People with paralysed legs want to stand up, walk on level floors and sit down again without a wheelchair. They need a lower limb walking exoskeleton: a powered frame worn outside the legs and used with two forearm crutches, which take about 30% of the weight when rising.

The buyer is a rehabilitation clinic. Its therapist sets each frame to one patient, and may reset it for the next. The wearer moves over from a wheelchair and can't lift a foot over anything. Ordinary shoes stay on. Commands must be given without letting go of the crutches. If power fails, the legs mustn't fold; a helper must then be able to free them without tools or power. Use is indoors and dry, daily.

This is a premium product: fit and safety come before cost, though parts should stay repairable. The maker is a small medical equipment workshop with assembly and test benches. It can call on moulders, foundries, forges, sheet metal firms, machinists, printing services, textile workshops and electronics assemblers.

| Need | Target or limit |
|---|---|
| Volume | 20 a year |
| Wearer | up to 100 kg |
| Hip to knee; knee to ankle | 380 to 480 mm each |
| Hip breadth | 330 to 380 mm |
| Hip travel | 90° forward, 15° back |
| Knee travel | 0 to 100° |
| Ankle travel | toes 10° up, 20° down |
| Floor force on one foot | 1,200 N |
| Twist about the vertical on a leg in use | 40 N·m |
| Running time | 3.5 h |
| Mass with crutches | 21.2 kg at most |
| Width when worn, without crutches | 700 mm at most |
| Shoe heel width | up to 85 mm |
| Height added under the shoe | 12 mm at most |
| Supply | below 60 V DC |

The designer's answer:

**What rising from a chair asks of a joint**

1. **Torque: 100 N·m peak, 50 N·m lasting.** I allow 24 kg for the frame. The legs carry 0.7 × 124 kg × 9.81 = 852 N; less 13 kg of the wearer's shanks and feet, that is 724 N, or 362 N a leg. If the weight's line crosses the middle of a level thigh, the longest one (490 mm) asks 362 × 0.245 = 89 N·m of both hip and knee.

2. **Speed: 183°/s.** A knee that bends 65° in 0.7 s averages 93°/s and peaks near 150°/s.

**Driving the joints without sitting on the drives**

3. **Coaxial drives at the sides of hips and knees.** A screw actuator behind the thigh, on a 50 mm crank, would need 100 / (0.05 × cos 50°) = 3.1 kN at the ends of a 100° travel, and would lie where the seat presses. A drive on the axis gives the same torque at every angle.
   - The motor gives 0.75 N·m. With a 100:1 strain wave set at 70% efficiency, that is 52 N·m at the joint. Twice the current, 14 A for seconds, gives 105 N·m; the gear bears 107.
   - 183°/s is 3,050 rpm, from a 3,500 rpm motor.
   - A 60 × 90 × 13 crossed roller bearing surrounds the gear's cup, so it adds little length.
   - One module serves all four joints: 80 a year, which repays jigs but no casting tools.

4. **Hard stops on the bearing's clamp ring.** Two posts meet the output arm at −3° and 120° at the knee, −21° and 108° at the hip. At the knee they take 100 / 0.036 = 2.8 kN. Turning the hip housings by 15° lets hips and knees share two handed rings.

**Staying up when power fails**

5. **A spring-applied brake on each motor.** Its 1.3 N·m holds 130 N·m at the joint, more than the drive can lift. A red slider behind each joint turns the brake's release ring by 12°, where it rests. A worm gear would also hold, but a helper couldn't free it.

**Getting in from a wheelchair**

6. **Both sides swing outward by 90° on vertical hinges behind the waist.** A rigid waist frame would be lighter, but the wearer would have to be lowered into it. The feet aren't provided for yet: each must climb 8 mm of sole from the front, as the heel tray's cheeks rise to 52 mm. A loading ramp must be added, and tried from a wheelchair. An 8 mm index plunger, 51 mm from the hinge, latches each side: 40 N·m are 790 N, or 16 MPa of shear. The 12 mm hinge shaft sees the hip's peak torque as bending, 100,000 / 170 = 590 MPa, so it is 420 stainless at 48 HRC.

**Fitting one patient, then the next**

7. **Screwed settings in 10 mm steps.** The thigh is two 7075 frames that slide on each other, from 370 to 490 mm. The shank is two 12 mm rods, 32 mm apart, from 375 to 495 mm. One thick rod could carry the bending, but would need a key against twist. The pair takes peak torque as 100 / 0.032 = 3.1 kN along each rod, and a clamp plate at each end removes its play. Each waist block moves 20 mm in or out.

8. **Padded cuffs carry the torque to the leg.** The shank's sits 172 mm below the knee and takes 100 / 0.172 = 581 N. Chest and waist belts hold the trunk. At its highest setting the chest belt lies 167 mm above the chest plate's top screw. A wearer who leans over with 364 N then bends the plate with 364 × 0.167 = 61 N·m, or 280 MPa beside the screw's hole. Bent 5052 would yield near 190 MPa and could let the wearer fall, so the plate is milled from 7075, which yields near 470.

**A foot that yields but doesn't flop**

9. **Friction ankles.** Driven ankles would add about 2 kg of bought drive parts at the feet, where mass costs most. Instead a disc spring presses a pivoting plate between bronze spacers with 990 N. With a friction of 0.2 at a mean radius of 17 mm on two faces, that holds about 6.7 N·m, enough to keep the toes up in the swing.
   - The plate also gives sideways. It is 6 mm spring steel.
   - 1,200 N on the front edge of the stiff heel tray, 88 mm ahead of the ankle, is 106 N·m on the stop. The plate stands 68 mm beside the foot's middle, which makes 82 N·m sideways.
   - Beside the plate's slot 38 mm of width remain: 82,000 / 228 = 360 MPa. I estimate 480 MPa at the slot's end, against a yield near 1,250. A 4 mm plate would give more, but would see 480 × (6/4)² = 1,080 MPa there, which is too close.

10. **A thin, stiff heel with a soft forefoot.** The tray is milled from 7075 with a 5 mm floor. Ahead of it, foam and rubber on a 0.3 mm spring leaf bend with the shoe.

**Energy and commands**

11. **Battery and main electronics behind the waist.** The pack holds 46.8 V × 7 Ah = 328 Wh. It slides on a bracket, so it can be changed while the frame is worn. One cable a leg runs behind the hip and branches to both drivers; no cable crosses the knee. Two buttons on the right crutch's grip work by radio. The helper's stop button is on the rear box.

**Making 20 sets a year**

- Housings, hubs, bearing carriers and the pivots' end caps: turned from 7075, and drilled where they take screws. A carrier's bearing and seal seats are bored in one chucking.
- Outputs, thigh frames, hinge blocks, rod sockets, ankle plates, chest plates and heel trays: milled from 7075 plate or block. Pockets open to a face, and corners suit a cutter.
- Crossbar, rear plate and battery bracket: milled from 6061.
- Cuff plates: laser-cut and bent 5052. Cuff brackets: 6061, bent round a large punch.
- Covers, box and battery case: nylon powder printing, painted. Handed shells need no moulds.
- Pads: cut from foam, formed warm where they curve. Belts: cut and sewn webbing.
- Bought: motors, gear sets, brakes, bearings, encoders, pack, plungers, buckles, crutches.

**Assembly and service**

1. Bolt the thigh frame to the drive housing before any lead hangs from it.
2. Fit carrier, front bearing, circular spline and stator. Press in the rotor with a tube behind the bearing's inner ring, so that the force bypasses the balls. Then fit the seal from the gear side.
3. Add wave generator, brake, output hub, stop ring, output and boards.
4. Join the thigh halves. Stack the ankle, fix the sole, rods and rod socket, and bolt the socket to the knee.
5. Plug in the leg's cable, close the covers over its boot, and fit the cuffs. Then bolt on the depth rail, the leg's hinge block and the chest plate.
6. Build the waist, bring each leg up to it and push in its hinge shaft. Then fit latches, leg plugs, battery and belts.

Covers come off with screws. A notch in each thigh frame lets a drive leave with its leads.

**Check against the brief**

| Target | Verdict |
|---|---|
| 20 a year | Met: bar the boots on the bought leg cables, no piece made for this frame needs a mould or casting tool |
| 100 kg wearer | To be tested: 89 N·m of 100 |
| Leg lengths | Met: 370 to 490 and 375 to 495 mm |
| Hip breadth | Met: 320 to 400 mm between the hip covers |
| Hip travel | Drive meets it, 105° and 17°; to be tested on the wearer, as the upper thigh strap's loop pushes up the waist belt from about 86°, so 90° is missed. The strap must sit lower, by an amount to be worked out on the shortest thigh, where it comes nearest the hip |
| Knee travel | Met: 0 to 115° |
| Ankle travel | Met: 15° up, 25° down |
| 1,200 N on a foot | Missed, and to be tested. Tray and 6 mm plate hold by estimate; the knee arm is sized for 30 N·m sideways, so the wearer's leg and cuffs must take the rest. That could injure a paralysed leg: the arm must be sized for the whole load, which adds mass |
| 40 N·m twist | Latch pin holds; whole path to be tested |
| 3.5 h | To be tested: 328 Wh / 85 W = 3.9 h, on an estimated draw |
| 21.2 kg | Missed: about 24.4 kg by estimate. I see no cheap way to shed 3.2 kg; will the buyer accept this, and what the stronger parts add? |
| 700 mm width | Met: 592 mm at the widest setting |
| 85 mm heel | Met: 96 mm inside |
| 12 mm under the shoe | Met: 9.8 mm with the heel mat |
| Below 60 V | Met: 13 cells × 4.2 V = 54.6 V; a chopper burns braking energy from 57 V |
| Daily use | Not shown: the load cycles of a day, and the life of gears, hinge shafts and knee arms under them, must be worked out before release |

Two more weak spots must go. Nothing lifts a toe that has been pushed down, since the ankle has no return spring. That can trip the wearer: one must be added, with its torque worked out to beat the friction, the foot's weight and the calf's pull together. The battery latch opens very lightly, because a thicker arm would be overstrained. A knock could cut the power mid-step, so a steel spring must back the arm, with its force and its seat in the case worked out.

The model doesn't show these changes yet:
- Holding up release: the ankle's return spring, knee arm, thigh strap, latch spring, loading ramp.
- For the buyer to settle: mass.

design.py (build123d, millimetres) builds the pieces and their assembly, and ends with product, the parts list, where each made piece names the folder of its shop programs. Its other words: bodies: what moves as one, the first standing still; joins: how the copies of a body hold; joints: a tree, each at 0 in the pose drawn; stops: copies that meet at the end of a range; couples: gears, screws, belts and cables; cables: drawn only; order: each copy with the way it comes from, and how far; show: about six seconds of the product at work; beside: lies by the product; limbs: a latch, tab or flap that bends as part of its piece; carries: the load of its use; yearly: how many are made in a year; spec: the ratings, loads, sizes and flows of such a product; drives: what moves each axis; tools: tool points with their payload; balances: it walks, flies, swims or balances. Part 1 of 5:

FILE: design.py
"""Lower limb walking exoskeleton: driven hips and knees, friction ankles, donning hinges and two forearm crutches."""
import math
from collections import defaultdict
from dataclasses import dataclass
from functools import cache

from build123d import *


# ---- Axes. The wearer faces -y. Sizes across are those of the left leg, at +x.
HIP_Z, KNEE_Z, ANKLE_Z = 920, 510, 95
HIP_X, KNEE_X, ROD_X, FOOT_X = 218, 234, 202, 112
HINGE_X, HINGE_Y = 157, 90
RAIL_Z, BAR_Z = 1030, 1091
HIP_RANGE, KNEE_RANGE, ANKLE_RANGE, SWING = (-17, 105), (0, 115), (-25, 15), 90  # flexion and toes up are positive
KNEE_STOPS = (-3, 120)  # hard stops; the same ring stops the hip's narrower arm at -21 and 108
HIP_MID, KNEE_MID = 45, 60  # where the stop ring's middle line lies in the joint's travel
HIP_CLOCK = KNEE_MID - HIP_MID  # each hip's housing is turned by this much, so that hips and knees share their stop rings
EDGE = 0.4  # lead-in on turned edges
PX, NX, PY, NY, PZ, NZ = (1, 0, 0), (-1, 0, 0), (0, 1, 0), (0, -1, 0), (0, 0, 1), (0, 0, -1)

# ---- ISO metric screws: pitch, clearance hole, and heads as (diameter, height, key)
PITCH = {2: 0.4, 2.5: 0.45, 3: 0.5, 4: 0.7, 5: 0.8, 6: 1, 8: 1.25, 16: 1.5}  # M16 is fine
CLEARANCE = {2: 2.4, 2.5: 2.9, 3: 3.4, 4: 4.5, 5: 5.5, 6: 6.6, 8: 9}
COUNTERBORE = {2: 5, 2.5: 5.2, 3: 6.5, 5: 10, 6: 11}
CAP_HEAD = {2: (3.8, 2, 1.5), 3: (5.5, 3, 2.5), 4: (7, 4, 3), 5: (8.5, 5, 4), 6: (10, 6, 5)}
BUTTON_HEAD = {2.5: (4.7, 1.4, 1.5), 3: (5.7, 1.65, 2), 4: (7.6, 2.2, 2.5), 5: (9.5, 2.75, 3)}
SUNK_KEY, SUNK_RATIO = {3: 2, 4: 2.5, 5: 3, 6: 4, 8: 5}, 2.24
PAN_HEAD, PILOT = {2.2: (4.2, 1.8), 2.9: (5.5, 2.4)}, {2.2: 1.7, 2.9: 2.3}

# ---- Hardened pins, ISO 8734: diameter, length, depth in the seat
DOWEL, ANKLE_PIN, SOLE_PIN, HINGE_PIN = (3, 10, 5), (8, 26, 16.5), (8, 16, 9.5), (6, 20, 14)
PIN_PRESS, PIN_SLIP, PIN_GRIP = 0.012, 0.02, 0.01  # an m6 pin is tight in an H7 seat, and slips into an F7 hole; the seats of pins that take blows are P7


@dataclass
class Holes:
    """Like holes. Each begins at one of the points and runs against `out`; a counterbore rises from there."""
    name: str
    points: list
    out: tuple
    d: float
    depth: float
    blind: bool = False
    tap: int = 0
    thread: float = 0
    ream: bool = False
    sink: float = 0
    bore: float = 0
    bore_depth: float = 0


def tapped(name, points, out, m, thread, through=0):
    return Holes(name, points, out, m - PITCH[m], through or thread + 2 * PITCH[m], blind=not through, tap=m, thread=thread)


def tapped_through(name, points, out, m, depth):
    return tapped(name, points, out, m, depth, depth)


def plain(name, points, out, m, depth, bore_depth=0):
    return Holes(name, points, out, CLEARANCE[m], depth, bore=COUNTERBORE[m] if bore_depth else 0, bore_depth=bore_depth)


def sunk(name, points, out, m, depth):
    return Holes(name, points, out, CLEARANCE[m], depth, sink=SUNK_RATIO * m)


def reamed(name, points, out, d, depth, blind=False):
    return Holes(name, points, out, d, depth, blind=blind, ream=True, sink=d + 2 * EDGE)


def recess(name, d, depth):
    """A flat bore on the axis, in a turned piece's face at z = 0."""
    return Holes(name, [(0, 0, depth)], NZ, 0, 0, bore=d, bore_depth=depth)


def pin_seats(name, points, out, pin):
    return reamed(name, points, out, pin[0] - PIN_GRIP * (pin != DOWEL), pin[2] + 0.5, blind=True)


def polar(r, angle):
    return r * math.cos(math.radians(angle)), r * math.sin(math.radians(angle))


def circle_of(count, d, z, first=0):
    return [(*polar(d / 2, first + 360 * k / count), z) for k in range(count)]


def both(*values):
    return [s * v for v in values for s in (-1, 1)]


# ---- Drive module, alike at hips and knees. z runs from the output to the motor, +x towards the thigh
RATIO, RATED, PEAK, SPEED = 100, 50, 100, 183  # 0.75 N m x 100 x 0.7 = 52 N m; 183 deg/s is 3050 rpm of 3500
SPLINE_D, SPLINE_W, SPLINE_PCD, TEETH_D = 70, 7.5, 62, 50.8  # strain wave cup set, size 20
CUP_END, CUP_BOSS_D, CUP_BOSS_TOP, CUP_BORE, CUP_PCD, CUP_WALL = -21.3, 32, -17, 16, 24, 0.6
WAVE_HUB_D, WAVE_TOP, WAVE_BORE = 21, 12.2, 9
KEY_W, KEY_L, KEY_Z, KEY_SEAT = 3, 10, 6.2, 1.8  # DIN 6885 A 3x3x10
ROLLER_BORE, ROLLER_D, ROLLER_PITCH, ROLLER_LOW, ROLLER_TOP = 60, 90, 74.2, -19.5, -6.5
STATOR_D, STATOR_BORE, STATOR_LOW, STATOR_TOP, END_TURNS, AIR_GAP = 70, 51, 19, 29, 5, 0.6
ROTOR_BORE, ROTOR_LOW, ROTOR_TOP = 40, 17, 31
BRAKE_D, BRAKE_COVER_D, BRAKE_DISC_D, BRAKE_LOW, BRAKE_TOP, BRAKE_PCD, BRAKE_BORE, BRAKE_FLAT = 56, 52, 43, 33, 47, 49, 8, 3.4  # holds 130 N m at the joint
# The brake's hand release is a cam ring that lifts the armature and rests past centre. It has a lug for either leg; the one behind the joint carries a slider
RELEASE_AT, RELEASE_TURN, RELEASE_Z, RELEASE_RING, RELEASE_SLOT = 112, 12, 38.5, (50, 2.5), (25, 7)  # angle on the housing and travel; ring: bore, width; the housing's slot
RELEASE_LUG_R, RELEASE_LUG_W, SLIDER_STEM_W, SLIDER_FORK, SLIDER_W, SLIDER_H = 34.5, 6, 10, 2, 12, 10
SLIDER_R, SLIDER_POST_R, SLIDER_PLAY = (43, 64), 49, 0.5
FRONT_BEARING, FRONT_BEARING_Z = (12, 21, 5), 17.5  # 6801
REAR_BEARING, REAR_BEARING_Z = (6, 13, 5), 39  # 686
SEAL, SEAL_Z = (12, 19, 3), 13.5
MAGNET_D, MAGNET_H, SHAFT_END = 4, 2, 47.5
HOUSING_D, FLANGE_D, MOTOR_D, WALL_LOW, WALL_TOP, HOUSING_TOP = 104, 100, 84, 8.5, 13, 48.5
NECK_D, NECK_LOW, FLANGE_LOW, SHOULDER, CARRIER_SEAT, PLATE_PILOT = 78, -3, 14, 21, 26, 71
RIM_TOP, RIM_BACK_D = -7, 96  # the housing steps in behind the stop ring's threads
RING_PCD, FRAME_PCD, PLATE_PCD, HUB_PCD, BARREL_PCD, COVER_PCD = 97, 92, 77, 46, 94, 28
RING_BORE, RING_LOW, RING_TOP, POST_D, POST_R, POST_ARC, POST_END = 80, -23.5, -17.5, 8, 47.5, 6, -32
HOUSING_LOW = RING_TOP + 0.15  # the housing ends short of the stop ring, so that this clamps the roller bearing's split outer ring
RING_DOWEL, FRAME_DOWEL, FRAME_SLIP, LEAD_NOTCH = 195, 180, 0.05, (12, 48)  # angles on the housing; the frame's play on its dowel; the notch's width and reach
HUB_END, HUB_BORE, ABUTMENT_D, CLAMP_TOP = -29, 54, 68, -12.5
OUT_FACE, OUT_BACK, OUT_D, OUT_BORE = -35, -27, 76, ROLLER_BORE
PLATE_TOP, CHANNEL_Z, CHANNEL_W, LEAD_Z, LEAD_SLEEVE = 51.5, 50, 21, 40, (8, 10, 7)
SCALE_D, SCALE_H, READER_X, READER_W, READER_H = 74, 3.5, (37.5, 45), 18, 3  # the reader stands 0.5 off the scale and off the output
PCB = 1.6
ENCODER_X, ENCODER_W, ENCODER_SCREWS = (-20, 54), 20, (-15, 30)

# Turned pieces: the outside and the bore, each as steps of (diameter, from z, to z)
HOUSING = ([(HOUSING_D, HOUSING_LOW, RIM_TOP), (RIM_BACK_D, RIM_TOP, NECK_LOW), (MOTOR_D, NECK_LOW, 0), (NECK_D, 0, FLANGE_LOW), (FLANGE_D, FLANGE_LOW, SHOULDER), (MOTOR_D - 0.06, SHOULDER, HOUSING_TOP)],
           [(ROLLER_D, HOUSING_LOW, ROLLER_TOP), (RING_BORE, ROLLER_TOP, ROLLER_TOP + 1.5), (SPLINE_D + 2, ROLLER_TOP + 1.5, 0), (SPLINE_D, 0, SPLINE_W), (HUB_BORE, SPLINE_W, WALL_LOW),
            (CARRIER_SEAT, WALL_LOW, WALL_TOP), (STATOR_D - 2.5, WALL_TOP, STATOR_LOW), (STATOR_D + 0.05, STATOR_LOW, STATOR_TOP + 1), (PLATE_PILOT, STATOR_TOP + 1, HOUSING_TOP)])
FRONT_BEARING_TOP, REAR_BEARING_TOP = FRONT_BEARING_Z + FRONT_BEARING[2], REAR_BEARING_Z + REAR_BEARING[2]
CARRIER = ([(CARRIER_SEAT + 0.07, WALL_LOW, WALL_TOP), (32, WALL_TOP, FRONT_BEARING_TOP)],
           [(WAVE_HUB_D + 1, WALL_LOW, WALL_TOP), (SEAL[1], WALL_TOP, FRONT_BEARING_Z), (FRONT_BEARING[1] - 0.012, FRONT_BEARING_Z, FRONT_BEARING_TOP)])
K5 = 0.005  # bearing seats to ISO 286 k5
ROTOR_SHAFT = ([(WAVE_BORE - 0.01, 0.2, WAVE_TOP), (FRONT_BEARING[0] + K5, WAVE_TOP, FRONT_BEARING_TOP), (14.5, FRONT_BEARING_TOP, FRONT_BEARING_TOP + 1), (ROTOR_BORE - 0.04, FRONT_BEARING_TOP + 1, ROTOR_TOP),
                (ROTOR_BORE + 3, ROTOR_TOP, ROTOR_TOP + 1.2), (BRAKE_BORE - 0.03, ROTOR_TOP + 1.2, REAR_BEARING_Z), (REAR_BEARING[0] + K5, REAR_BEARING_Z, SHAFT_END)], [])
SHIM, END_PLAY = (10.4, 12.8, 0.5), 0.05  # takes the wave generator's thrust behind the rear bearing; picked to leave this play
REAR_SEAT_TOP = REAR_BEARING_TOP + SHIM[2] + END_PLAY
PLATE_LOW, RING_GROOVE, SNAP_RING = 37.4, (13.7, 38.3, 38.9), (11.6, 13.7, 0.5)
END_PLATE = ([(17, PLATE_LOW, BRAKE_TOP), (PLATE_PILOT - 0.03, BRAKE_TOP, HOUSING_TOP), (MOTOR_D - 0.4, HOUSING_TOP, PLATE_TOP)],
             [(REAR_BEARING[1], PLATE_LOW, REAR_SEAT_TOP), (10, REAR_SEAT_TOP, HOUSING_TOP), (19, HOUSING_TOP, PLATE_TOP)])
OUTPUT_HUB = ([(ROLLER_BORE - 0.03, HUB_END, ROLLER_TOP), (ABUTMENT_D, ROLLER_TOP, ROLLER_TOP + 2.5)], [(CUP_BORE, HUB_END, CUP_END), (HUB_BORE, CUP_END, ROLLER_TOP + 2.5)])
CUP_CLAMP = ([(CUP_BORE - 0.02, HUB_END + 2, CUP_BOSS_TOP), (CUP_BOSS_D + 1, CUP_BOSS_TOP, CLAMP_TOP)], [])

HOUSING_DOWELS = [pin_seats("stop ring's dowel", circle_of(1, RING_PCD, HOUSING_LOW, RING_DOWEL), NZ, DOWEL), pin_seats("thigh frame's dowel", circle_of(1, FRAME_PCD, SHOULDER, FRAME_DOWEL), PZ, DOWEL)]
HOUSING_HOLES = [*HOUSING_DOWELS, tapped("stop ring", circle_of(12, RING_PCD, HOUSING_LOW), NZ, 3, 7.5),
                 tapped_through("circular spline", circle_of(12, SPLINE_PCD, SPLINE_W), NZ, 3, WALL_TOP - SPLINE_W),
                 tapped_through("thigh frame", circle_of(8, FRAME_PCD, SHOULDER, 22.5), PZ, 4, SHOULDER - FLANGE_LOW),
                 tapped("end plate", circle_of(6, PLATE_PCD, HOUSING_TOP, 30), PZ, 2.5, 6),
                 Holes("motor and brake leads", [(MOTOR_D / 2, 0, LEAD_Z)], PX, LEAD_SLEEVE[1] - 0.3, LEAD_SLEEVE[2])]  # grips its silicone sleeve
RELEASE_HOLES = [tapped("slider", [(*polar(RELEASE_LUG_R, a), RELEASE_Z)], (*polar(1, a), 0), 3, 5.6, 5.6) for a in both(RELEASE_AT)]
SLIDER_HOLE = plain("release ring", [(RELEASE_LUG_R + 11, 0, RELEASE_Z)], PX, 3, 11, SLIDER_R[1] - SLIDER_R[0])
SPLINE_HOLES = Holes("circular spline", circle_of(12, SPLINE_PCD, 0), NZ, 3.5, SPLINE_W)
SHAFT_HOLES = [tapped("end screw", [(0, 0, 0.2)], NZ, 3, 6), Holes("magnet", [(0, 0, SHAFT_END)], PZ, MAGNET_D + 0.05, MAGNET_H, blind=True),
               Holes("lightening", circle_of(6, 27, ROTOR_TOP + 1.2), PZ, 8, ROTOR_TOP + 0.2 - FRONT_BEARING_TOP)]
END_PLATE_HOLES = [plain("housing", circle_of(6, PLATE_PCD, PLATE_TOP, 30), PZ, 2.5, PLATE_TOP - HOUSING_TOP),
                   plain("brake", circle_of(4, BRAKE_PCD, PLATE_TOP, 45), PZ, 3, PLATE_TOP - BRAKE_TOP),
                   tapped_through("encoder board", [(x, 0, CHANNEL_Z) for x in ENCODER_SCREWS], PZ, 2, CHANNEL_Z - BRAKE_TOP)]
HUB_HOLES = [tapped_through("flexspline and output", circle_of(8, CUP_PCD, HUB_END) + circle_of(8, HUB_PCD, HUB_END, 22.5), NZ, 5, CUP_END - HUB_END)]
CUP_CLAMP_HOLES = [plain("flexspline", circle_of(8, CUP_PCD, CLAMP_TOP), PZ, 5, CLAMP_TOP - CUP_BOSS_TOP)]
READER_HOLES = plain("reader", [(-42.3, y, RING_LOW - READER_H) for y in both(6.5)], NZ, 2, READER_H)
STOP_RING_HOLES = [plain("housing", circle_of(12, RING_PCD, RING_LOW), NZ, 3, RING_TOP - RING_LOW),
                   tapped_through("reader", [(x, y, RING_LOW) for x, y, _ in READER_HOLES.points], NZ, 2, ROLLER_LOW - RING_LOW)]

# ---- Outputs, in the module's z, with the arm along +x
ROW, ROW_PITCH, BAR_H, BAR_T, KEY_SLOT = 22, 10, 60, 10, 12  # hole rows and key slots of crossbar and depth rails
TONGUE_NECK, TONGUE_W, TONGUE_L, TONGUE_FLARE, TONGUE_BACK, TONGUE_STEP = 50, 58, 178, (66, 80), -21, 141
TONGUE_WINDOWS = ((69, 20, 22), (RAIL_Z - HIP_Z, 24, 36))  # middle, length, width
TONGUE_SPOTS = [(RAIL_Z - HIP_Z + x, y) for x in both(ROW) for y in (-20, 0, 20)]
CHEST_SPOTS = [(-18, 1070), (18, 1070), (0, 1088)]  # y, z
ARM_W, CRANK_R, CRANK_FILLETS, CRANK_CHAMFER, PAD_Z, PAD_L = 54, (53, 60), (5, 3), 2, (-9, 3), 120  # with 30 N m sideways, 150 MPa in the fillets at rated torque and 285 at peak
ARM_WAIST, WAIST_R, WAIST_RUN_OUT, PAD_W = 41, 6.5, 25, 50  # outside the barrel the arm narrows, which leaves room for a finger behind the bent knee; run-out in degrees
ARM_HALF_ANGLE = math.degrees(math.asin((ARM_W + POST_D) / 2 / POST_R))
PAD_SPOTS = [(x, y) for x in (76, 110) for y in both(17)]
PAD_COVER_SPOTS = [(93, y) for y in both(16)]
OUTPUT_HOLES = [sunk("hub", circle_of(8, HUB_PCD, OUT_FACE, 22.5), NZ, 5, HUB_END - OUT_FACE), tapped_through("barrel cover", circle_of(3, COVER_PCD, OUT_FACE), NZ, 3, HUB_END - OUT_FACE)]
HIP_OUTPUT_HOLES = [*OUTPUT_HOLES, plain("depth rail", [(x, y, OUT_FACE + 7) for x, y in TONGUE_SPOTS], PZ, 5, 7, TONGUE_BACK - OUT_FACE - 7),
                    tapped_through("chest plate", [(z - HIP_Z, y, OUT_FACE) for y, z in CHEST_SPOTS], NZ, 5, OUT_BACK - OUT_FACE)]
KNEE_OUTPUT_HOLES = [*OUTPUT_HOLES, plain("rod socket", [(x, y, PAD_Z[0] + 6.5) for x, y in PAD_SPOTS], NZ, 6, PAD_Z[1] - PAD_Z[0] - 6.5, 6.5),
                     tapped("shank cover", [(x, y, PAD_Z[0]) for x, y in PAD_COVER_SPOTS], NZ, 3, 7)]

# ---- Thigh frames, in the module's coordinates; their backs slide on each other
FRAME_BACK, FRAME_FLOOR, FRAME_TOP, FRAME_W, BOSS_D, BOSS_TOP = 8, 11, 29, 80, 7, 15
UPPER_NECK, UPPER_FLARE, UPPER_L, UPPER_CLEAR, UPPER_BAY, UPPER_STEP = 60, (56, 76), 255, 53, (76, 205, 66), (207, 16)
LOWER_NECK, LOWER_FLARE, LOWER_L, LOWER_CLEAR, LOWER_BAY, LOWER_FORK = 38, (61, 87), 285, 64, (94, 224, 56), 232
LOWER_NECK_LOW = 19  # the narrow neck reaches down to the rim of the knee's outer barrel
LENGTH_ROW, LENGTH_SCREWS, LENGTH_HOLES = 34, (215, 245), range(125, 276, ROW_PITCH)  # thigh lengths of 370 to 490
DRIVER_L, DRIVER_W, DRIVER_SCREWS = 120, 52, [(x, y) for x in both(53) for y in both(17)]
UPPER_DRIVER_X, LOWER_DRIVER_X, PLUG_WAY = 142, 159, (85, 32, 16)  # way for the plugs at both ends of a driver: reach from its middle, width, floor
GAP_PAD, FLOOR_WINDOW = (-24, 36, 44), (4, 47, 5)  # under the bridge: middle, length, width; under the board's cool half: from, to, the ledge that it leaves
STRAP_Z = (752, 620, 338)
CUFF_SCREWS, STAY_SCREW_X, STAY_DOWEL_X = both(14), 96, 105
THIGH_OUTER_SPOTS, THIGH_INNER_SPOTS = [(x, y) for x in (90, 124) for y in both(36.5)], [(66, y) for y in both(18)]
OUTER_SLEEVE_SPOTS, INNER_SLEEVE_SPOTS = ([(x, y) for y in both(LENGTH_ROW)] for x in (105, 117))
HIP_BARREL_SPOTS, KNEE_BARREL_SPOTS = ([polar(BARREL_PCD / 2, a) for a in angles] for angles in (both(67.5, 157.5), both(45, 135)))


def frame_holes(clock, driver_x):
    return [plain("housing", circle_of(8, FRAME_PCD, FRAME_TOP, 22.5 + clock), PZ, 4, FRAME_TOP - SHOULDER),
            reamed("dowel", circle_of(1, FRAME_PCD, SHOULDER, FRAME_DOWEL + clock), NZ, DOWEL[0] + FRAME_SLIP, FRAME_TOP - SHOULDER),
            tapped_through("driver board", [(driver_x + x, y, BOSS_TOP) for x, y in DRIVER_SCREWS], PZ, 3, BOSS_TOP - FRAME_BACK)]


LENGTH_SCREW_HOLES = plain("thigh length", [(x, y, UPPER_STEP[1]) for x in LENGTH_SCREWS for y in both(LENGTH_ROW)], PZ, 6, UPPER_STEP[1] - FRAME_BACK)
UPPER_HOLES = {s: [*frame_holes(-s * HIP_CLOCK, UPPER_DRIVER_X), LENGTH_SCREW_HOLES,
                   tapped_through("barrel cover", [(x, y, FRAME_TOP) for x, y in HIP_BARREL_SPOTS], PZ, 3, FRAME_TOP - SHOULDER),
                   tapped("outer cover", [(x, y, FRAME_TOP) for x, y in THIGH_OUTER_SPOTS], PZ, 3, 7),
                   tapped("inner cover", [(x, y, FRAME_BACK) for x, y in THIGH_INNER_SPOTS], NZ, 3, 7)] for s in (1, -1)}
STAY_DOWELS = pin_seats("stay's dowels", [(STAY_DOWEL_X, y, FRAME_TOP) for y in both(LENGTH_ROW)], PZ, DOWEL)
LOWER_HOLES = [*frame_holes(0, LOWER_DRIVER_X), STAY_DOWELS,
               tapped_through("barrel cover", [(x, y, FRAME_TOP) for x, y in KNEE_BARREL_SPOTS], PZ, 3, FRAME_TOP - SHOULDER),
               tapped("thigh length", [(x, y, FRAME_BACK) for x in LENGTH_HOLES for y in both(LENGTH_ROW)], NZ, 6, 14, FRAME_TOP - FRAME_BACK),
               tapped("thigh stay", [(STAY_SCREW_X, y, FRAME_TOP) for y in both(LENGTH_ROW)], PZ, 6, 11),
               tapped("inner sleeve", [(x, y, FRAME_TOP) for x, y in INNER_SLEEVE_SPOTS], PZ, 3, 7),
               tapped("outer sleeve", [(x, y, FRAME_BACK) for x, y in OUTER_SLEEVE_SPOTS], NZ, 3, 7)]

# ---- Shank and ankle, about the line midway between the rods
ROD_D, ROD_Y, ROD_L, ROD_SEAT, ROD_PIN, BLOCK_W = 12, 16, 260, 43, 10, 50  # seat: above the ankle; a cross pin near each end
CROSS_PIN_D, SPRING_PIN_L, RODS_W = 6, 40, 2 * ROD_Y + ROD_D
SHANK_ROD, ROD_HOLES = ([(ROD_D, 0, ROD_L)], []), [Holes("cross pins", [(0, ROD_D / 2, z) for z in (ROD_PIN, ROD_L - ROD_PIN)], PY, CROSS_PIN_D, ROD_D, ream=True)]
LENGTH_PIN_Z, SHANK_STEPS = ANKLE_Z + ROD_SEAT + ROD_L - ROD_PIN, range(-40, 81, ROW_PITCH)  # shank lengths of 375 to 495
LENGTH_PIN = ([(CROSS_PIN_D - 0.06, -RODS_W / 2 - 0.2, RODS_W / 2), (10, RODS_W / 2, RODS_W / 2 + 3)], [])  # 3.1 kN from each rod at peak torque
LENGTH_PIN_HOLES = [tapped("end screw", [(0, 0, LENGTH_PIN[0][0][1])], NZ, 3, 6)]
ROD_BORE, CLAMP_FLOOR, CLAMP = ROD_D + 0.05, -3.5, (6, 44, 30)  # the clamp plate takes the rods' play out; at 3 N m its screws bend it with 215 MPa
CLAMP_SCREWS = both(5.5)
ROD_CLAMP_HOLES = [plain("screws", [(x, 0, CLAMP[0]) for x in CLAMP_SCREWS], PZ, 5, CLAMP[0])]
# The rod socket is a head on the knee's arm and a spine between the rods, with the cuff's boss and a collar; z from the floor
SOCKET_X, SOCKET_Z, SOCKET_COVER_Z = (12, KNEE_X - PAD_Z[1] - ROD_X), (KNEE_Z - PAD_L, 444), 313
SPINE_X, SPINE_WIDTH, SPINE_FILLET, SPINE_SLOTS, SPINE_SLOT_W, ROD_COLLAR_Z = (-11, 17), 19.8, 6.5, ((356, 381), (398, 436)), 8, (256, 298)
CUFF_BOSS_X, CUFF_BOSS_W, CUFF_BOSS_Z = (-22, -6.5), 42, [STRAP_Z[2] + z for z in both(9)]
SOCKET_HOLES = [reamed("rods", [(0, y, ROD_COLLAR_Z[0]) for y in both(ROD_Y)], NZ, ROD_BORE, ROD_COLLAR_Z[1] - ROD_COLLAR_Z[0] + SPINE_FILLET),
                reamed("shank length", [(0, -SPINE_WIDTH / 2, LENGTH_PIN_Z - step) for step in SHANK_STEPS], NY, CROSS_PIN_D, SPINE_WIDTH),
                tapped("knee output", [(SOCKET_X[1], y, KNEE_Z - x) for x, y in PAD_SPOTS], PX, 6, 12.5),
                tapped("rod clamp", [(CLAMP_FLOOR, y, sum(ROD_COLLAR_Z) / 2) for y in CLAMP_SCREWS], NX, 5, 13),
                tapped("cuff bracket", [(CUFF_BOSS_X[0], y, STRAP_Z[2]) for y in CUFF_SCREWS], NX, 5, 10.5),
                tapped("inner cover", [(SPINE_X[0], 0, SOCKET_COVER_Z)], NX, 3, 6.5), tapped("outer cover", [(SPINE_X[1], 0, STRAP_Z[2])], PX, 3, 7)]
ANKLE_BOSS_X, ANKLE_X, ANKLE_TOP, ANKLE_R, ANKLE_TAPER, ANKLE_BOSS_TOP, ANKLE_STEP, ANKLE_CLAMP = -17.5, 10, 98, 23, 30, 42, (4, -7), 77
ANKLE_POCKET = (15, 25, 14, 24, -10)  # middle, size and floor
PIVOT_D, PIVOT_SEAT, ANKLE_PIN_R = 20, 10, 32  # 1200 N on the heel tray's front edge are 106 N m, or 3.3 kN on the stop pin, and 82 N m sideways
ANKLE_SLEEVE_SPOTS = [(y, 6) for y in both(13)]
ANKLE_PIN_SEAT = pin_seats("stop pin", [(ANKLE_BOSS_X, 0, ANKLE_PIN_R)], NX, ANKLE_PIN)
ANKLE_HOLES = [reamed("rods", [(0, y, ANKLE_TOP) for y in both(ROD_Y)], PZ, ROD_BORE, ANKLE_TOP - ROD_SEAT + 0.5, blind=True),
               Holes("spring pin", [(0, BLOCK_W / 2, ROD_SEAT + ROD_PIN)], PY, CROSS_PIN_D, BLOCK_W), ANKLE_PIN_SEAT,
               tapped_through("pivot screw", [(ANKLE_BOSS_X + PIVOT_SEAT, 0, 0)], NX, 8, ANKLE_X - ANKLE_BOSS_X - PIVOT_SEAT),
               tapped_through("rod clamp", [(CLAMP_FLOOR, y, ANKLE_CLAMP) for y in CLAMP_SCREWS], NX, 5, ANKLE_X - CLAMP_FLOOR),
               tapped("sleeve", [(ANKLE_X, y, z) for y, z in ANKLE_SLEEVE_SPOTS], PX, 3, 7.5)]
SPACER_D, SPACER_EYE, SPACER_T = 2 * ANKLE_R, 14, 1.5
FLEX_T, FLEX_W, FLEX_TOP, FLEX_TOP_R, FLEX_FLARE, FLEX_LOW, FLEX_SLOT = 6, 50, 42, 20, (-56, -74), -91, (-49, 36, 12)  # sideways, 175 MPa at the slot's end under 30 N m, and 480 under 82; the strip endures 550 and yields at 1250
SPRING_D, SPRING_BORE, SPRING_T, SPRING_H = 40, 20.4, 1, 1.4  # DIN 2093 C 40, pressed from 2.3: 990 N, and 850 after 0.3 of wear. Its 6 to 7 N m of friction hold the toes up against 1.2 of weight and 3 of calf tone
FLEX_X = ANKLE_BOSS_X - SPACER_T  # outer face of the flexible plate
STACK_END = FLEX_X - FLEX_T - SPACER_T
# The pivot's cap is screwed hard onto the bush, with 14 kN. Its rim stands just off the spacer, and takes a sideways moment once this passes the spring's 23 N m
PIVOT_CAP_T, PIVOT_CAP_PILOT, RIM_GAP = 8, 1, 0.25
PIVOT_CAP = ([(SPACER_D, 0, PIVOT_CAP_T)], [])
PIVOT_CAP_HOLES = [sunk("screw", [(0, 0, PIVOT_CAP_T)], PZ, 8, PIVOT_CAP_T), recess("bush", PIVOT_D + 0.1, SPRING_H - RIM_GAP + PIVOT_CAP_PILOT), recess("disc spring", SPRING_D + 1, SPRING_H - RIM_GAP)]
BUSH_L = ANKLE_BOSS_X + PIVOT_SEAT - STACK_END + SPRING_H + PIVOT_CAP_PILOT
ANKLE_BUSH = ([(PIVOT_D - 0.06, 0, BUSH_L)], [(CLEARANCE[8], 0, BUSH_L)])

# ---- Foot, about its middle line on the floor under the ankle. The stiff heel tray ends with its cheeks; ahead of it the sole bends with the shoe
TREAD_T, LEAF_T, SOLE_T, HEEL_Y, HEEL_R, TRAY_END, BALL, BALL_R = 3, 0.3, 5, 24, 54, -88, (0, -139), 63
SOLE_TOP = TREAD_T + LEAF_T + SOLE_T
# Heel tray: z from the top of its floor. 1200 N on its front edge bring 210 MPa to the fillet beside the lug
HEEL_T, HEEL_IN, HEEL_H, HEEL_FILLET, HEEL_WINDOW = 3, 48, 52, 3, (28, 80, 22)  # window: height, length, width
CHEEK_SLOT, CHEEK_SLOPE, CHEEK_SPLAY = (-51, 24), 25, 4  # slot: y, z; the cheeks open to 112
SOLE_GROOVES, SOLE_GROOVE = [(-18, y) for y in range(-70, 36, 15)], (48, 11, 2.5)  # under the floor's inner half: length, width, depth
HEEL_PAD, HEEL_PAD_Y, HEEL_RIBS = (70, 58, 1.5), 20, (6, 9, 62, 4.5)  # ribs: count, pitch, length, width
LUG_X, LUG_L, LUG_H, LUG_RUN_OUT, LUG_BLEND, LUG_SCREWS, LUG_PINS = ROD_X + FLEX_X - FLEX_T - FOOT_X, 68, 20, (-68, 60), 20, (-12, 0, 12), both(25)
LUG_ROW = LUG_H / 2 - SOLE_T
LUG_HOLES = {s: [tapped("flexible plate", [(s * LUG_X, y, LUG_ROW) for y in LUG_SCREWS], (s, 0, 0), 5, 9.5), pin_seats("dowels", [(s * LUG_X, y, LUG_ROW) for y in LUG_PINS], (s, 0, 0), SOLE_PIN)] for s in (1, -1)}
FLEX_ROW = SOLE_TOP + LUG_ROW - ANKLE_Z
FLEX_HOLES = [plain("sole", [(x, FLEX_ROW, FLEX_T) for x in LUG_SCREWS], PZ, 5, FLEX_T), Holes("pivot", [(0, 0, FLEX_T)], PZ, PIVOT_D, FLEX_T, ream=True),
              Holes("dowels", [(x, FLEX_ROW, FLEX_T) for x in LUG_PINS], PZ, SOLE_PIN[0] + 0.1, FLEX_T, ream=True)]  # the dowels take the stop's moment, with 2.7 kN; their play takes up the error in their pitch

# ---- Waist. Hinge blocks: about the hinge, tail along +x, mounting face at -y
KNUCKLE, TAIL_L, TAIL_T, BLOCK_FLOOR, BLOCK_SCREWS, BLOCK_POCKET, POCKET_FLOOR = 16, 68, 9, 7, (20, 40, 60), (21, 63, 28), 5
BLOCK_KEY, KEY_H, KEEPER, KEEPER_SCREWS = (20, 50), 5, (36, 16, 5), both(9)
KEY_MID = sum(BLOCK_KEY) / 2
HINGE_D, HINGE_BUSH, HINGE_PLAY = 12, (14, 12, 20, 1), 0.3  # bush: outside, length, flange, its thickness
LIMIT_PIN_AT, LATCH_AT = (30, -6), (50, -8)  # on the leg block; 100 N m on a stop are 3.3 kN, and 40 N m on the latch 800 N
QUADRANT_R, QUADRANT_T, GROOVE_DEPTH, LATCH_BOSS_D = 37, 8, 5.5, 24  # the waist block's flange over the leg block
LATCH_M, LATCH_PIN, LATCH_TRAVEL, LATCH_THREAD, LATCH_HEX, LATCH_KNOB = 16, 8, 8, 26, (19, 8), (31, 29)  # index plunger M16x1.5
LATCH_BOSS_H = LATCH_THREAD - 0.5
END_CAP_T, END_CAP_RECESS = 6, 1.2
END_CAP = ([(28, 0, END_CAP_T)], [])
END_CAP_HOLES = [sunk("screw", [(0, 0, END_CAP_T)], PZ, 6, END_CAP_T), recess("recess", HINGE_D + 0.2, END_CAP_RECESS)]
HINGE_L = 2 * (BAR_H + HINGE_BUSH[3] + END_CAP_RECESS) + HINGE_PLAY
HINGE_SHAFT, SHAFT_SEAT = ([(HINGE_D, 0, HINGE_L)], []), HINGE_D + 0.03  # the hip's peak torque bends it with 590 MPa
HINGE_SHAFT_HOLES = [tapped("end screw", [(0, 0, 0)], NZ, 6, 13), tapped("end screw", [(0, 0, HINGE_L)], PZ, 6, 13)]
BLOCK_HOLES = [plain("screws", [(x, BLOCK_FLOOR - KNUCKLE, z) for x in BLOCK_SCREWS for z in both(ROW)], PY, 5, BLOCK_FLOOR, 2 * KNUCKLE - BLOCK_FLOOR),
               plain("keeper", [(KEY_MID + x, POCKET_FLOOR - KNUCKLE, 0) for x in KEEPER_SCREWS], PY, 4, KEY_H + POCKET_FLOOR)]
KEEPER_HOLES = [tapped_through("screws", [(x, 0, KEEPER[2]) for x in KEEPER_SCREWS], PZ, 4, KEEPER[2])]


def leg_block_holes(end):
    """`end` is the side that faces the waist block."""
    z, out = end * BAR_H / 2, (0, 0, end)
    return [*BLOCK_HOLES, reamed("hinge", [(0, 0, z)], out, HINGE_BUSH[0], BAR_H), Holes("latch", [(*LATCH_AT, z)], out, LATCH_PIN + 0.1, LATCH_TRAVEL + 0.5, blind=True, sink=LATCH_PIN + 1),
            pin_seats("limit pin", [(*LIMIT_PIN_AT, z)], out, HINGE_PIN)]


def waist_block_holes(end):
    """`end` is the side that faces the leg block, whose x and y are this block's y and x when the hinge is shut."""
    z, out = end * BAR_H / 2, (0, 0, end)
    return [*BLOCK_HOLES, reamed("hinge", [(0, 0, z)], out, SHAFT_SEAT, BAR_H), tapped_through("latch", [(*LATCH_AT[::-1], z)], out, LATCH_M, LATCH_BOSS_H)]


# Crossbar, rear plate, box and battery: x across, y down from the crossbar's middle, z to the rear
BAR_L, BAR_Y, BAR_SLOT, BAR_WINDOW = 400, HINGE_Y + KNUCKLE, (86, 186), (104, 28)
HANDLE_X, HANDLE_Y, HANDLE_D, HANDLE_H, HANDLE_R = (102, 190), -13.5, 10, 42, 20
HANDLE_HALF = (HANDLE_X[1] - HANDLE_X[0]) / 2
HANDLE_HOLES = [tapped("screws", [(x, 0, 0) for x in both(HANDLE_HALF)], NZ, 5, 12)]
PLATE_SPOTS = [(x, y) for x in both(60) for y in both(ROW)]
CROSSBAR_HOLES = [tapped_through("waist width and rear plate", [(x, y, BAR_T) for x in both(*range(HINGE_X - 80, HINGE_X + 1, ROW_PITCH)) for y in both(ROW)] + [(x, y, BAR_T) for x, y in PLATE_SPOTS], PZ, 5, BAR_T),
                  sunk("handles", [(x, HANDLE_Y, 0) for x in both(*HANDLE_X)], NZ, 5, BAR_T)]  # each side is set 20 in or out
REAR_W, REAR_T, REAR_TOP, REAR_TOP_W, TRAY_Y, TRAY_H, TRAY_FLOOR, TRAY_WALL, TRAY_R, TRAY_BOSS = 174, 5, -97, 96, (30, 200), 18, 2, 3, 24, 8
TRAY_MID, TRAY_L = sum(TRAY_Y) / 2, TRAY_Y[1] - TRAY_Y[0]
BOX_H, BOX_BEVEL, BOX_SPOTS = 57, 16, [(x, TRAY_MID + y) for x in both(80) for y in both(28)]
POWER_BOARD, MAIN_BOARD, POWER_Y, MAIN_Y, FUSE_AT = (120, 76), (120, 60), 76, 152, (22, -23)
POWER_SCREWS, MAIN_SCREWS = ([(x, y) for x in both(length / 2 - 5) for y in both(width / 2 - 5)] for length, width in (POWER_BOARD, MAIN_BOARD))
# Each leg's connector is a D-sub 7W2, IEC 60807-3 shell A: two power and five signal contacts
DSUB_Z, DSUB_WALL, DSUB_PITCH, JACK_POST = 12, 6, 33.3, (5, 6, 5)  # post: across flats, height, thread
DSUB_FLANGE, DSUB_BACK, DSUB_NOSE, DSUB_HOOD, DSUB_EAR = (39, 12.5, 1), (27, 10.5, 9), (24.6, 7.9, 6), (27, 15, 38), 2
SOUND_SLOTS = (5, 5, 16, 2, 32)  # under the beeper: count, pitch, length, width, z
STOP_BUTTON_AT, SWITCH_AT, INLET_Z = (160, 38), (TRAY_MID, 40), 45  # y, z
BRACKET_W, BRACKET_NECK, BRACKET_Y, BRACKET_T = 84, 68, (-97, -14), 10
BRACKET_SPOTS = [(x, y) for x in both(26) for y in (-88, -23)]
CATCH_X, CATCH_Z, CATCH_ROOT, CATCH_TAB = (50, 53), (6, 14.2), -30, (-128, 36)  # the battery's thumb latch; its tab's top and reach
BARB_Y, BARB_DEPTH, CATCH_OPEN = (-76, -68), 2.5, 4.5  # a thumb moves the tab 11 aside to free the barb, at a strain of 0.55 %
BATTERY_W, BATTERY_Y, BATTERY_D, BATTERY_BEVEL, CASE_WALL, PLAY = 175, (-115, 5), 88, 14, 2.5, 0.3
BATTERY_Z = REAR_T + BRACKET_T
CATCH_FOOT, CATCH_FOOT_LOW = (48, 58, CATCH_ROOT, -12), 8.5  # its foot passes over a screw head
CATCH_HOLES = plain("battery case", [(sum(CATCH_FOOT[:2]) / 2, y, BATTERY_Z - 3.5) for y in (-25, -17)], NZ, 3, 3.5, 6)
PACK, PACK_VOLTS = (150, 90, 70), 46.8
LID_SPOTS = [(sum(BATTERY_Y) / 2 + y, BATTERY_Z + BATTERY_D / 2 + z) for y in both(54) for z in both(25)]
CONNECTOR, GAUGE = (22, 12), (26, 10, 8)
# The pack's leads end in an XT60 plug. Its socket, on the leads of the case's connector, lies in a notch of the rib under the pack and opens towards the lid
XT60, XT60_PITCH, XT60_GRIP, PACK_LEAD_D = (16, 8, 16), 7.2, 8, 3  # the socket's length, height and width; how far the plug stands out of it
PACK_SOCKET_AT = (43, BATTERY_Y[1] - CASE_WALL - XT60[1] / 2, 66)
CUSHION_W, CUSHION_Y, CUSHION_T = 132, (-70, 194), 20  # covers the crossbar between the hinge blocks, and the rear pad
REAR_HOLES = [plain("crossbar", [(x, y, REAR_T) for x, y in PLATE_SPOTS], PZ, 5, REAR_T),
              sunk("battery bracket", [(x, y, 0) for x, y in BRACKET_SPOTS], NZ, 4, REAR_T),
              tapped_through("boards", [(x, mid + y, TRAY_BOSS) for mid, spots in ((POWER_Y, POWER_SCREWS), (MAIN_Y, MAIN_SCREWS)) for x, y in spots], PZ, 3, TRAY_BOSS),
              tapped("rear box", [(x, y, TRAY_H) for x, y in BOX_SPOTS], PZ, 3, 7),
              *[tapped_through("jack posts", [(s * REAR_W / 2, TRAY_MID + y, DSUB_Z) for y in both(DSUB_PITCH / 2)], (s, 0, 0), 3, DSUB_WALL) for s in (-1, 1)]]
BRACKET_HOLES = [tapped_through("rear plate", [(x, y, 0) for x, y in BRACKET_SPOTS], NZ, 4, BRACKET_T)]

# Depth rail: x to the rear of the hip, z outward; chest plates
RAIL_X, RAIL_ENDS, RAIL_SLOT, RAIL_STEP = HINGE_X + KNUCKLE, (-50, 122), (-10, 112), -31
RAIL_HOLES = [tapped_through("hip depth", [(x, y, BAR_T) for x in range(-20, 111, ROW_PITCH) for y in both(ROW)], PZ, 5, BAR_T)]
CHEST_T, CHEST_LOW, CHEST_TOP, CHEST_TOP_W, CHEST_LEAN, CHEST_R, CHEST_FOOT, CHEST_JOG = 5, 1062, 1224, 36, 18, 8, 46, 12  # 364 N on the chest belt at its highest setting: 280 MPa
EXTENSION, EXTENSION_Z, EXTENSION_ROWS, EXTENSION_COLUMN, EXTENSION_SLOT = (58, 120, 5), 1166, range(-50, 51, 20), 10, (104, 8)
EXTENSION_X = RAIL_X + BAR_T - CHEST_JOG - CHEST_T - EXTENSION[2]
EXTENSION_HOLES = [tapped_through("chest plate", [(x, y, EXTENSION[2]) for x in both(EXTENSION_COLUMN) for y in EXTENSION_ROWS], PZ, 5, EXTENSION[2])]

# ---- Belts, straps and cuffs
WEB_W, WEB_T, WEB_BAR, WEB_SLOT, CHEST_BELT_Z = 50, 2, 5, (52, 4.7), 1195
BELT_CURVE = (55, 50, 40, 80)  # first turn, its radius, the straight, the second radius
BUCKLE_W, BUCKLE_H, BUCKLE_SOCKET, BUCKLE_PLUG, BUCKLE_WALL, LOCK_BAR, LOCK_BITE = 57, 10, 48, 16, 1.8, (9, 13), 0.2  # the ladder lock's bar lies this far past the strap's, and presses into the webbing
BUCKLE_REACH, SEWN_ARC, LAYER = (BUCKLE_SOCKET + BUCKLE_PLUG) / 2 - WEB_BAR, 30, WEB_T + 0.1  # a sewn end follows its band for this angle
TAIL_DROP, TAIL_FOLD, TAIL_LIFT, CHEST_FREE_END = 190, 26, 90, 36  # free ends; the right tail folds down this far from its bar
TAIL_SHIFT = math.pi * 1.5 * WEB_T / math.sqrt(2)  # what the webbing moves along and across in its slanted fold
FOAM_T, BELT_PAD_W, LEG_PAD_W, SIDE_PAD, BELT_KEEPER_W = 6, 76, 84, (-18, (20, 34), 130, 10), 20  # side pad: front, rear below and above, height, thickness
LEG_FLAT, LEG_STRAP_W, LEG_STRAPS = 36, 56, {"Upper thigh strap": 166, "Lower thigh strap": 144, "Shank strap": 124}  # across
LOOP_WIRE, LOOP_SPAN, LEG_LAPS = 4, 14, dict(zip(LEG_STRAPS, (260, 180, 160)))  # let out to girths of 680, 530 and 450, each keeps 80 of hook and loop, which hold 330 N; the lap has 150 N at peak torque
CUFF_ANGLES = dict(zip(LEG_STRAPS, (90, 0, 0)))  # where each cuff plate lies, from the rear round the outside
FLAP_L, FLAP_EASE, FLAP_GAP = 55, 20, 4  # the lining's free flap: length past the loop, how much wider it bends than the lining, degrees to the pad
CUFF_T, CUFF_H, CUFF_R, CUFF_WING, CUFF_SLOT, CUFF_PITCH = 3, 60, 39, 30, (48, 4), 10
CUFF_X, CUFF_Y = ROD_X + CUFF_BOSS_X[0], 72
CUFF_ARM_T, CUFF_ARM_W, CUFF_ARM_TIP, CUFF_ARM_R, CUFF_ARM_L, CUFF_ARM_FRONT = 8, 40, 20, 36, 98, -36  # 581 N on the shank's cuff at peak torque: 91 MPa, 112 at a hole
# Thigh stay: x across, y up from the knee, z from the thigh frame towards the wearer
STAY_T, STAY_LEG_H, STAY_LEG_W, STAY_FOOT, STAY_WINDOW = 8, 23, 12, (87, 109), (136, 222, 20)
STAY_EDGE = [(42, STAY_FOOT[0]), (42, STAY_FOOT[1] + 2), (24, 130), (16, 262)]
STAY_H = STAY_LEG_H + STAY_T
STAY_X = KNEE_X - FRAME_TOP - STAY_H
STAY_HOLES = [sunk("thigh frame", [(x, STAY_SCREW_X, STAY_H) for x in both(LENGTH_ROW)], PZ, 6, STAY_H),
              reamed("dowels", [(x, STAY_DOWEL_X, 0) for x in both(LENGTH_ROW)], NZ, DOWEL[0] + PIN_SLIP, DOWEL[1] - DOWEL[2] + 1.5, blind=True),
              tapped_through("cuff bracket", [(x, STRAP_Z[1] - KNEE_Z, STAY_H) for x in CUFF_SCREWS], PZ, 5, STAY_T),
              tapped_through("cuff plate", [(CUFF_PITCH * k, STRAP_Z[0] - KNEE_Z, STAY_H) for k in (-1, 0, 1)], PZ, 3, STAY_T)]
INSTEP_R, INSTEP_RISE, INSTEP_EYE, INSTEP_LAP = 42, 24, 7, 60  # the eye is as wide as the splayed cheek needs; the lap ends this far round the outer bend
ANCHOR_RISE, ANCHOR_R, ANCHOR_LEAN, ANCHOR_L = 18, 10, 35, 24  # the short strap that holds the loop, on the foot's inner side
WEARER_LEG = [("Upper thigh strap", (95, 0, 742), 10), ("Shank strap", (FOOT_X, 0, 330), 4.6), ("{} heel tray", (FOOT_X, -50, 45), 1.9)]  # thigh, shank and shod foot of a wearer of 100 kg

# ---- Covers. Rows: height, inner x, outer x, front, rear
WALL, BARREL_D, BARREL_X, BARREL_ROUND, HIP_SEAM, KNEE_SEAM, SEAM_GAP = 2, 124, (180, 272), 5, 210, 215, 1.6
CAP, ANKLE_CAP = (100, 1.5, 4), (42, 1.5, 3)  # diameter, rim, crown
CAP_SCREWS, CAP_SEAT, CAP_INSERT = [(0, y) for y in both(46.5)], 1.2, (2.5, 4)
MOTOR_WINDOW_D, COVER_BOSS_D, COVER_FLOOR, BARREL_GAP = 85.5, 9.5, 2.5, 1.2
THIGH_ROWS = ((660, 184, 275, 51, 51), (834, 184, 267, 56, 56), (872, 186, 265, 36, 36))
SLEEVE_ROWS = ((550, 187, 257, 43, 6), (600, 187, 259, 46, 46), (745, 187, 259, 46, 46))
SHANK_ROWS = ((200, 182, 238, 35, 35), (446, 183, 249, 41, 40), (466, 183, 249, 41, 28))
KNEE_HOLLOW = ((12, 473), (28, 441), (44, 391))  # y, z: the shank cover is hollowed behind the knee, and stays 25 off the sleeve at the end of the driven range
ANKLE_ROWS = ((108, 185, 222, 29, 29), (160, 185, 226, 30, 30), (285, 185, 226, 30, 30))
FACET, LIMB_ROUND = (7, 16), 5  # bevel along the outer edges: across, front to back
THIGH_SPLIT, SLEEVE_SPLIT, SHANK_SPLIT = 208, 196, 196
# Lugs at the seams: how deep the screw's seat, the lug's face and its back lie under the cover's face, and its hole. The flat one passes over the sleeve, and has an insert
SEAM_INSERT = (2, 3)
DEEP_LUG, FLAT_LUG = (0.7, 2.5, 9.7, PILOT[2.2]), (0.3, 1.6, 4.8, SEAM_INSERT[0] + 1)
THIGH_LUGS, SLEEVE_LUGS, SHANK_LUGS = {DEEP_LUG: (792, 792), FLAT_LUG: (668, 668)}, {DEEP_LUG: (642, 642)}, {DEEP_LUG: (440, 384)}  # heights in front and behind
LEG_CABLE_D, POWER_LEAD_D, BUS_LEAD_D = 9, 5, 3.5
BOOT_AT, BOOT_WAY, BOOT_SEAT = (THIGH_SPLIT, 41, 860), (0, 1, 1), (13, 17, 8)  # the cable enters the thigh's shoulder along the barrel; seat: bore, outside, length
BOOT = ([(16, -9, -BOOT_SEAT[2] / 2), (BOOT_SEAT[0], *both(BOOT_SEAT[2] / 2)), (16, BOOT_SEAT[2] / 2, 7), (13, 7, 12), (11, 12, 17)], [])
ANKLE_LOBE, KEY_WAY = 50, (24, 230)  # the sleeve's slot for the key that sets the shank's length: width, lower end

# ---- Crutches: z from the tip up the shaft, the grip along +x
CRUTCH_TIPS, CRUTCH_AIMS, CRUTCH_TURNS, CRUTCH_AWAY = ((444, -460), (-532, -402)), ((298, -100, 919), (-292, -150, 937)), (18, -3), 400
FERRULE, CRUTCH_SLIDER_D, CRUTCH_TUBE_D, COLLAR_Z, BEAD_Z, HANDLE_Z, GRIP_Z = (48, 28, 80), 19, 24, (284, 348), 505, 868, 995
GRIP_D, GRIP_L, FOREARM_LEAN, FOREARM_L, ARM_CUFF = 32, 128, 14, 200, (92, 55, 4)
CRUTCH_BUTTON = (7, 745, 4)  # diameter, z, height
YOKE_W, YOKE_T, CRUTCH_RIVET, COLLAR_RIVET, GRIP_CAP = 30, 2, (4, 3.5, 8, 2), (15, 0, 328), (42, 14, 6)  # rivet: shank and head; cap: diameter, how far it laps and passes the grip's end
ARM_CUFF_Y = -(ARM_CUFF[0] + CRUTCH_TUBE_D) / 2 - YOKE_T
HEAD_D, HEAD_SOCKET, HEAD_SPLIT, HEAD_L, REMOTE_D, REMOTE_Z = 46, 16, 14, 34, 40, 11  # control head, from the grip's end
HEAD_SCREWS, BUTTONS = [(0, y) for y in both(16.5)], ((-7, 12, 15), (9, 10, 12))  # buttons: x, hole, cap

# ======== Modelling helpers
def outline(points, radius=0):
    with BuildSketch() as sketch:
        with BuildLine():
            Polyline(*points, close=True)
        make_face()
        if radius:
            fillet(sketch.vertices(), radius)
    return sketch.sketch


def panel(x0, x1, y0, y1, radius=0):
    return outline([(x0, y0), (x1, y0), (x1, y1), (x0, y1)], radius)


def discs(d, spots=((0, 0),), bore=0):
    with BuildSketch() as sketch:
        with Locations(*[tuple(p[:2]) for p in spots]):
            Circle(d / 2)
            if bore:
                Circle(bore / 2, mode=Mode.SUBTRACT)
    return sketch.sketch


def slots(length, width, spots, angle=0):
    with BuildSketch() as sketch:
        with Locations(*spots):
            SlotOverall(length, width, rotation=angle)
    return sketch.sketch


def arc_slot(r, start, sweep, width):
    with BuildSketch() as sketch:
        with BuildLine(mode=Mode.PRIVATE):
            track = CenterArc((0, 0), r, start, sweep)
        SlotArc(track, width)
    return sketch.sketch


def web_slots(spots, angle=90):
    with BuildSketch() as sketch:
        with Locations(*spots):
            RectangleRounded(*WEB_SLOT, 2.1, rotation=angle)
    return sketch.sketch


def pad(sketch, low, high, plane=Plane.XY, mode=Mode.ADD):
    """Extrudes a sketch between two heights over a plane, in the part that is being built."""
    return extrude(plane.offset(low) * sketch, amount=high - low, dir=plane.z_dir, mode=mode)


def pocket(sketch, low, high, plane=Plane.XY):
    return pad(sketch, low, high, plane, Mode.SUBTRACT)


def spin(points, mode=Mode.ADD):
    """Revolves a section of (radius, z) about z."""
    return revolve(Plane.XZ * outline(points), Axis.Z, mode=mode)


def drill(*tables):
    for h in tables:
        r, mouth = h.d / 2, (h.tap or h.d) / 2
        side = [(h.sink / 2, 0), (mouth, mouth - h.sink / 2)] if h.sink else [(mouth, 0)]
        if h.tap:
            side += [(mouth, -h.thread)] + [(r, -h.thread), (r, -h.depth)] * (h.thread < h.depth)
        elif h.d:
            side += [(r, -h.depth)]
        top = [(0, h.bore_depth), (h.bore / 2, h.bore_depth), (h.bore / 2, 0)] if h.bore else [(0, 0)]
        with BuildPart() as bit:
            spin(top + side + [(0, -h.depth - h.blind * r * math.tan(math.radians(20)))] * bool(h.d))
        with Locations(*seats(h)):
            add(bit.part, mode=Mode.SUBTRACT)


def seats(holes):
    return [Plane(p, z_dir=holes.out).location for p in holes.points]


def stepped(steps, inside=False):
    """The line of (radius, z) along turned steps, with a lead-in on each edge that stands out."""
    way, line = -1 if inside else 1, []
    for k, (d, z0, z1) in enumerate(steps):
        drops = [way * (d - steps[n][0]) / 2 if 0 <= n < len(steps) else math.inf for n in (k - 1, k + 1)]
        a, b = (min(EDGE, 0.5 * drop, (z1 - z0) / 4) for drop in drops)
        line += [(d / 2 - way * a, z0), (d / 2, z0 + a)] if a > 0 else [(d / 2, z0)]
        line += [(d / 2, z1 - b), (d / 2 - way * b, z1)] if b > 0 else [(d / 2, z1)]
    return line


def turn(outside, inside):
    return spin(stepped(outside) + (stepped(inside, True) or [(0, outside[0][1]), (0, outside[-1][2])])[::-1])


def lead_in(d, z, way):
    """Chamfers the mouth of a bore at z, which opens towards +z (way 1) or -z."""
    spin([(0, z), (d / 2 + EDGE, z), (d / 2, z - way * EDGE), (0, z - way * EDGE)], Mode.SUBTRACT)


@dataclass
class Strip:
    """Bent sheet seen on edge: straights and bends (angle, inner radius) from a start and heading. The sheet lies left of that line."""
    start: tuple
    heading: float
    moves: list
    t: float

    def stations(self):
        """The point and heading at the start, middle and end of each move."""
        at, heading, out = Vector(self.start), self.heading, []
        for move in self.moves:
            if isinstance(move, tuple):
                arm = move[1] + self.t if move[0] > 0 else -move[1]
                centre = at + Vector(polar(arm, heading + 90))
                out.append([(centre - Vector(polar(arm, heading + move[0] * f + 90)), heading + move[0] * f) for f in (0, 0.5, 1)])
            else:
                out.append([(at + Vector(polar(move * f, heading)), heading) for f in (0, 0.5, 1)])
            at, heading = out[-1][-1]
        return out

    def section(self):
        near = [[p for p, _ in move] for move in self.stations()]
        far = [[p + Vector(polar(self.t, h + 90)) for p, h in move] for move in self.stations()]
        with BuildSketch() as sketch:
            with BuildLine():
                for move, points in zip(2 * self.moves, near + far):
                    ThreePointArc(*points) if isinstance(move, tuple) else Line(points[0], points[2])
                Line(near[0][0], far[0][0])
                Line(near[-1][2], far[-1][2])
            make_face()
        return sketch.sketch

    def end(self):
        return self.stations()[-1][2][0]


def tangent_hull(a, ra, b, rb):
    """Two circles and the straights that touch both."""
    line = Vector(b) - Vector(a)
    aim, spread = math.degrees(math.atan2(line.Y, line.X)), math.degrees(math.acos((ra - rb) / line.length))
    on = lambda centre, r, angle: Vector(centre) + Vector(polar(r, aim + angle))
    with BuildSketch() as sketch:
        with BuildLine():
            ThreePointArc(on(a, ra, spread), on(a, ra, 180), on(a, ra, -spread))
            Line(on(a, ra, -spread), on(b, rb, -spread))
            ThreePointArc(on(b, rb, -spread), on(b, rb, 0), on(b, rb, spread))
            Line(on(b, rb, spread), on(a, ra, spread))
        make_face()
    return sketch.sketch


def paddle(d, neck, flare, width, length, corner):
    """A disc with an arm along +x that widens from its neck."""
    half = [(0, neck / 2), *([(flare[0], neck / 2), (flare[1], width / 2)] if flare else []), (length, width / 2)]
    with BuildSketch() as sketch:
        Circle(d / 2)
        Polygon(*[(x, -y) for x, y in half], *half[::-1], align=None)
        fillet([v for v in sketch.vertices() if v.X > length - 1], corner)
        fillet([v for v in sketch.vertices() if 1 < v.X < length - corner - 1 and abs(v.Y) > 1], 9)
    return sketch.sketch


# ======== Drive module
def release_plane(angle):
    """Looks outward from the drive's axis, at the height of the brake's release ring."""
    return Plane((0, 0, RELEASE_Z), x_dir=polar(1, angle + 90), z_dir=polar(1, angle))


def make_drive_housing():
    with BuildPart() as housing:
        turn(*HOUSING)
        for angle in both(RELEASE_AT):
            pocket(slots(*RELEASE_SLOT, [(0, 0)]), BRAKE_D / 2, MOTOR_D, release_plane(angle))
        drill(*HOUSING_HOLES)
    return housing.part


def make_bearing_carrier():
    with BuildPart() as carrier:
        turn(*CARRIER)
    return carrier.part


def keyway():
    return slots(KEY_L, KEY_W, [(KEY_Z, 0)])


def make_rotor_shaft():
    with BuildPart() as shaft:
        turn(*ROTOR_SHAFT)
        pocket(keyway(), WAVE_BORE / 2 - KEY_SEAT, WAVE_BORE, Plane.ZX)
        pocket(panel(BRAKE_LOW, REAR_BEARING_Z, -BRAKE_BORE, BRAKE_BORE), BRAKE_FLAT, BRAKE_BORE, Plane.ZX)  # drives the brake disc
        drill(*SHAFT_HOLES)
    return shaft.part


def make_end_plate():
    with BuildPart() as plate:
        turn(*END_PLATE)
        pocket(panel(-MOTOR_D, MOTOR_D, -CHANNEL_W / 2, CHANNEL_W / 2), CHANNEL_Z, PLATE_TOP)  # bed of the encoder board
        pocket(discs(RING_GROOVE[0]), *RING_GROOVE[1:])
        drill(*END_PLATE_HOLES)
    return plate.part


def make_output_hub():
    with BuildPart() as hub:
        turn(*OUTPUT_HUB)
        drill(*HUB_HOLES)
    return hub.part


def make_cup_clamp():
    with BuildPart() as clamp:
        turn(*CUP_CLAMP)
        drill(*CUP_CLAMP_HOLES)
    return clamp.part


def slider_stem():
    """Its fork keys it on the release ring's lug."""
    pad(panel(*both(SLIDER_STEM_W / 2, RELEASE_LUG_W / 2), 1), RELEASE_LUG_R - SLIDER_FORK, SLIDER_POST_R, release_plane(0))
    pocket(panel(*both(RELEASE_LUG_W / 2 + 0.15, SLIDER_H)), 0, RELEASE_LUG_R, release_plane(0))
    drill(SLIDER_HOLE)


def make_hip_release_slider():
    """Its end stands in the rear of the hip's barrel."""
    with BuildPart() as slider:
        pad(panel(*both(SLIDER_W / 2, SLIDER_H / 2), 3), *SLIDER_R, release_plane(0))
        chamfer(slider.edges().group_by(Axis.X)[-1], 0.6)
        slider_stem()
    return slider.part


def make_knee_release_slider():
    """Its finger cup lies flush in the rear of the barrel's inner face, which the shank never covers."""
    top = MOTOR_FACE + 1
    with BuildPart() as slider:
        pad(discs(SLIDER_W, [(SLIDER_POST_R, 0)]), RELEASE_Z - SLIDER_H / 2, top)
        pocket(discs(SLIDER_W - 3, [(SLIDER_POST_R, 0)]), top - 3, top)
        slider_stem()
    return slider.part


def stop_ring(hand):
    """Its rim centres it on the roller bearing and one dowel clocks it. The joint flexes towards `hand` about z."""
    with BuildPart() as ring:
        pad(discs(HOUSING_D, bore=RING_BORE), RING_LOW, RING_TOP)
        pocket(discs(ROLLER_D + PIN_SLIP), ROLLER_LOW, RING_TOP)
        lead_in(ROLLER_D + PIN_SLIP, RING_TOP, 1)
        for s, stop in zip((-hand, hand), KNEE_STOPS):  # hard stops for the output's arm: 2.8 kN at peak torque
            pad(arc_slot(POST_R, hand * (stop - KNEE_MID) + s * ARM_HALF_ANGLE, s * POST_ARC, POST_D), POST_END, RING_LOW)
        drill(*STOP_RING_HOLES, reamed("dowel", circle_of(1, RING_PCD, RING_TOP, RING_DOWEL - 180 - hand * KNEE_MID), PZ, DOWEL[0] + PIN_SLIP, RING_TOP - RING_LOW))
    return ring.part
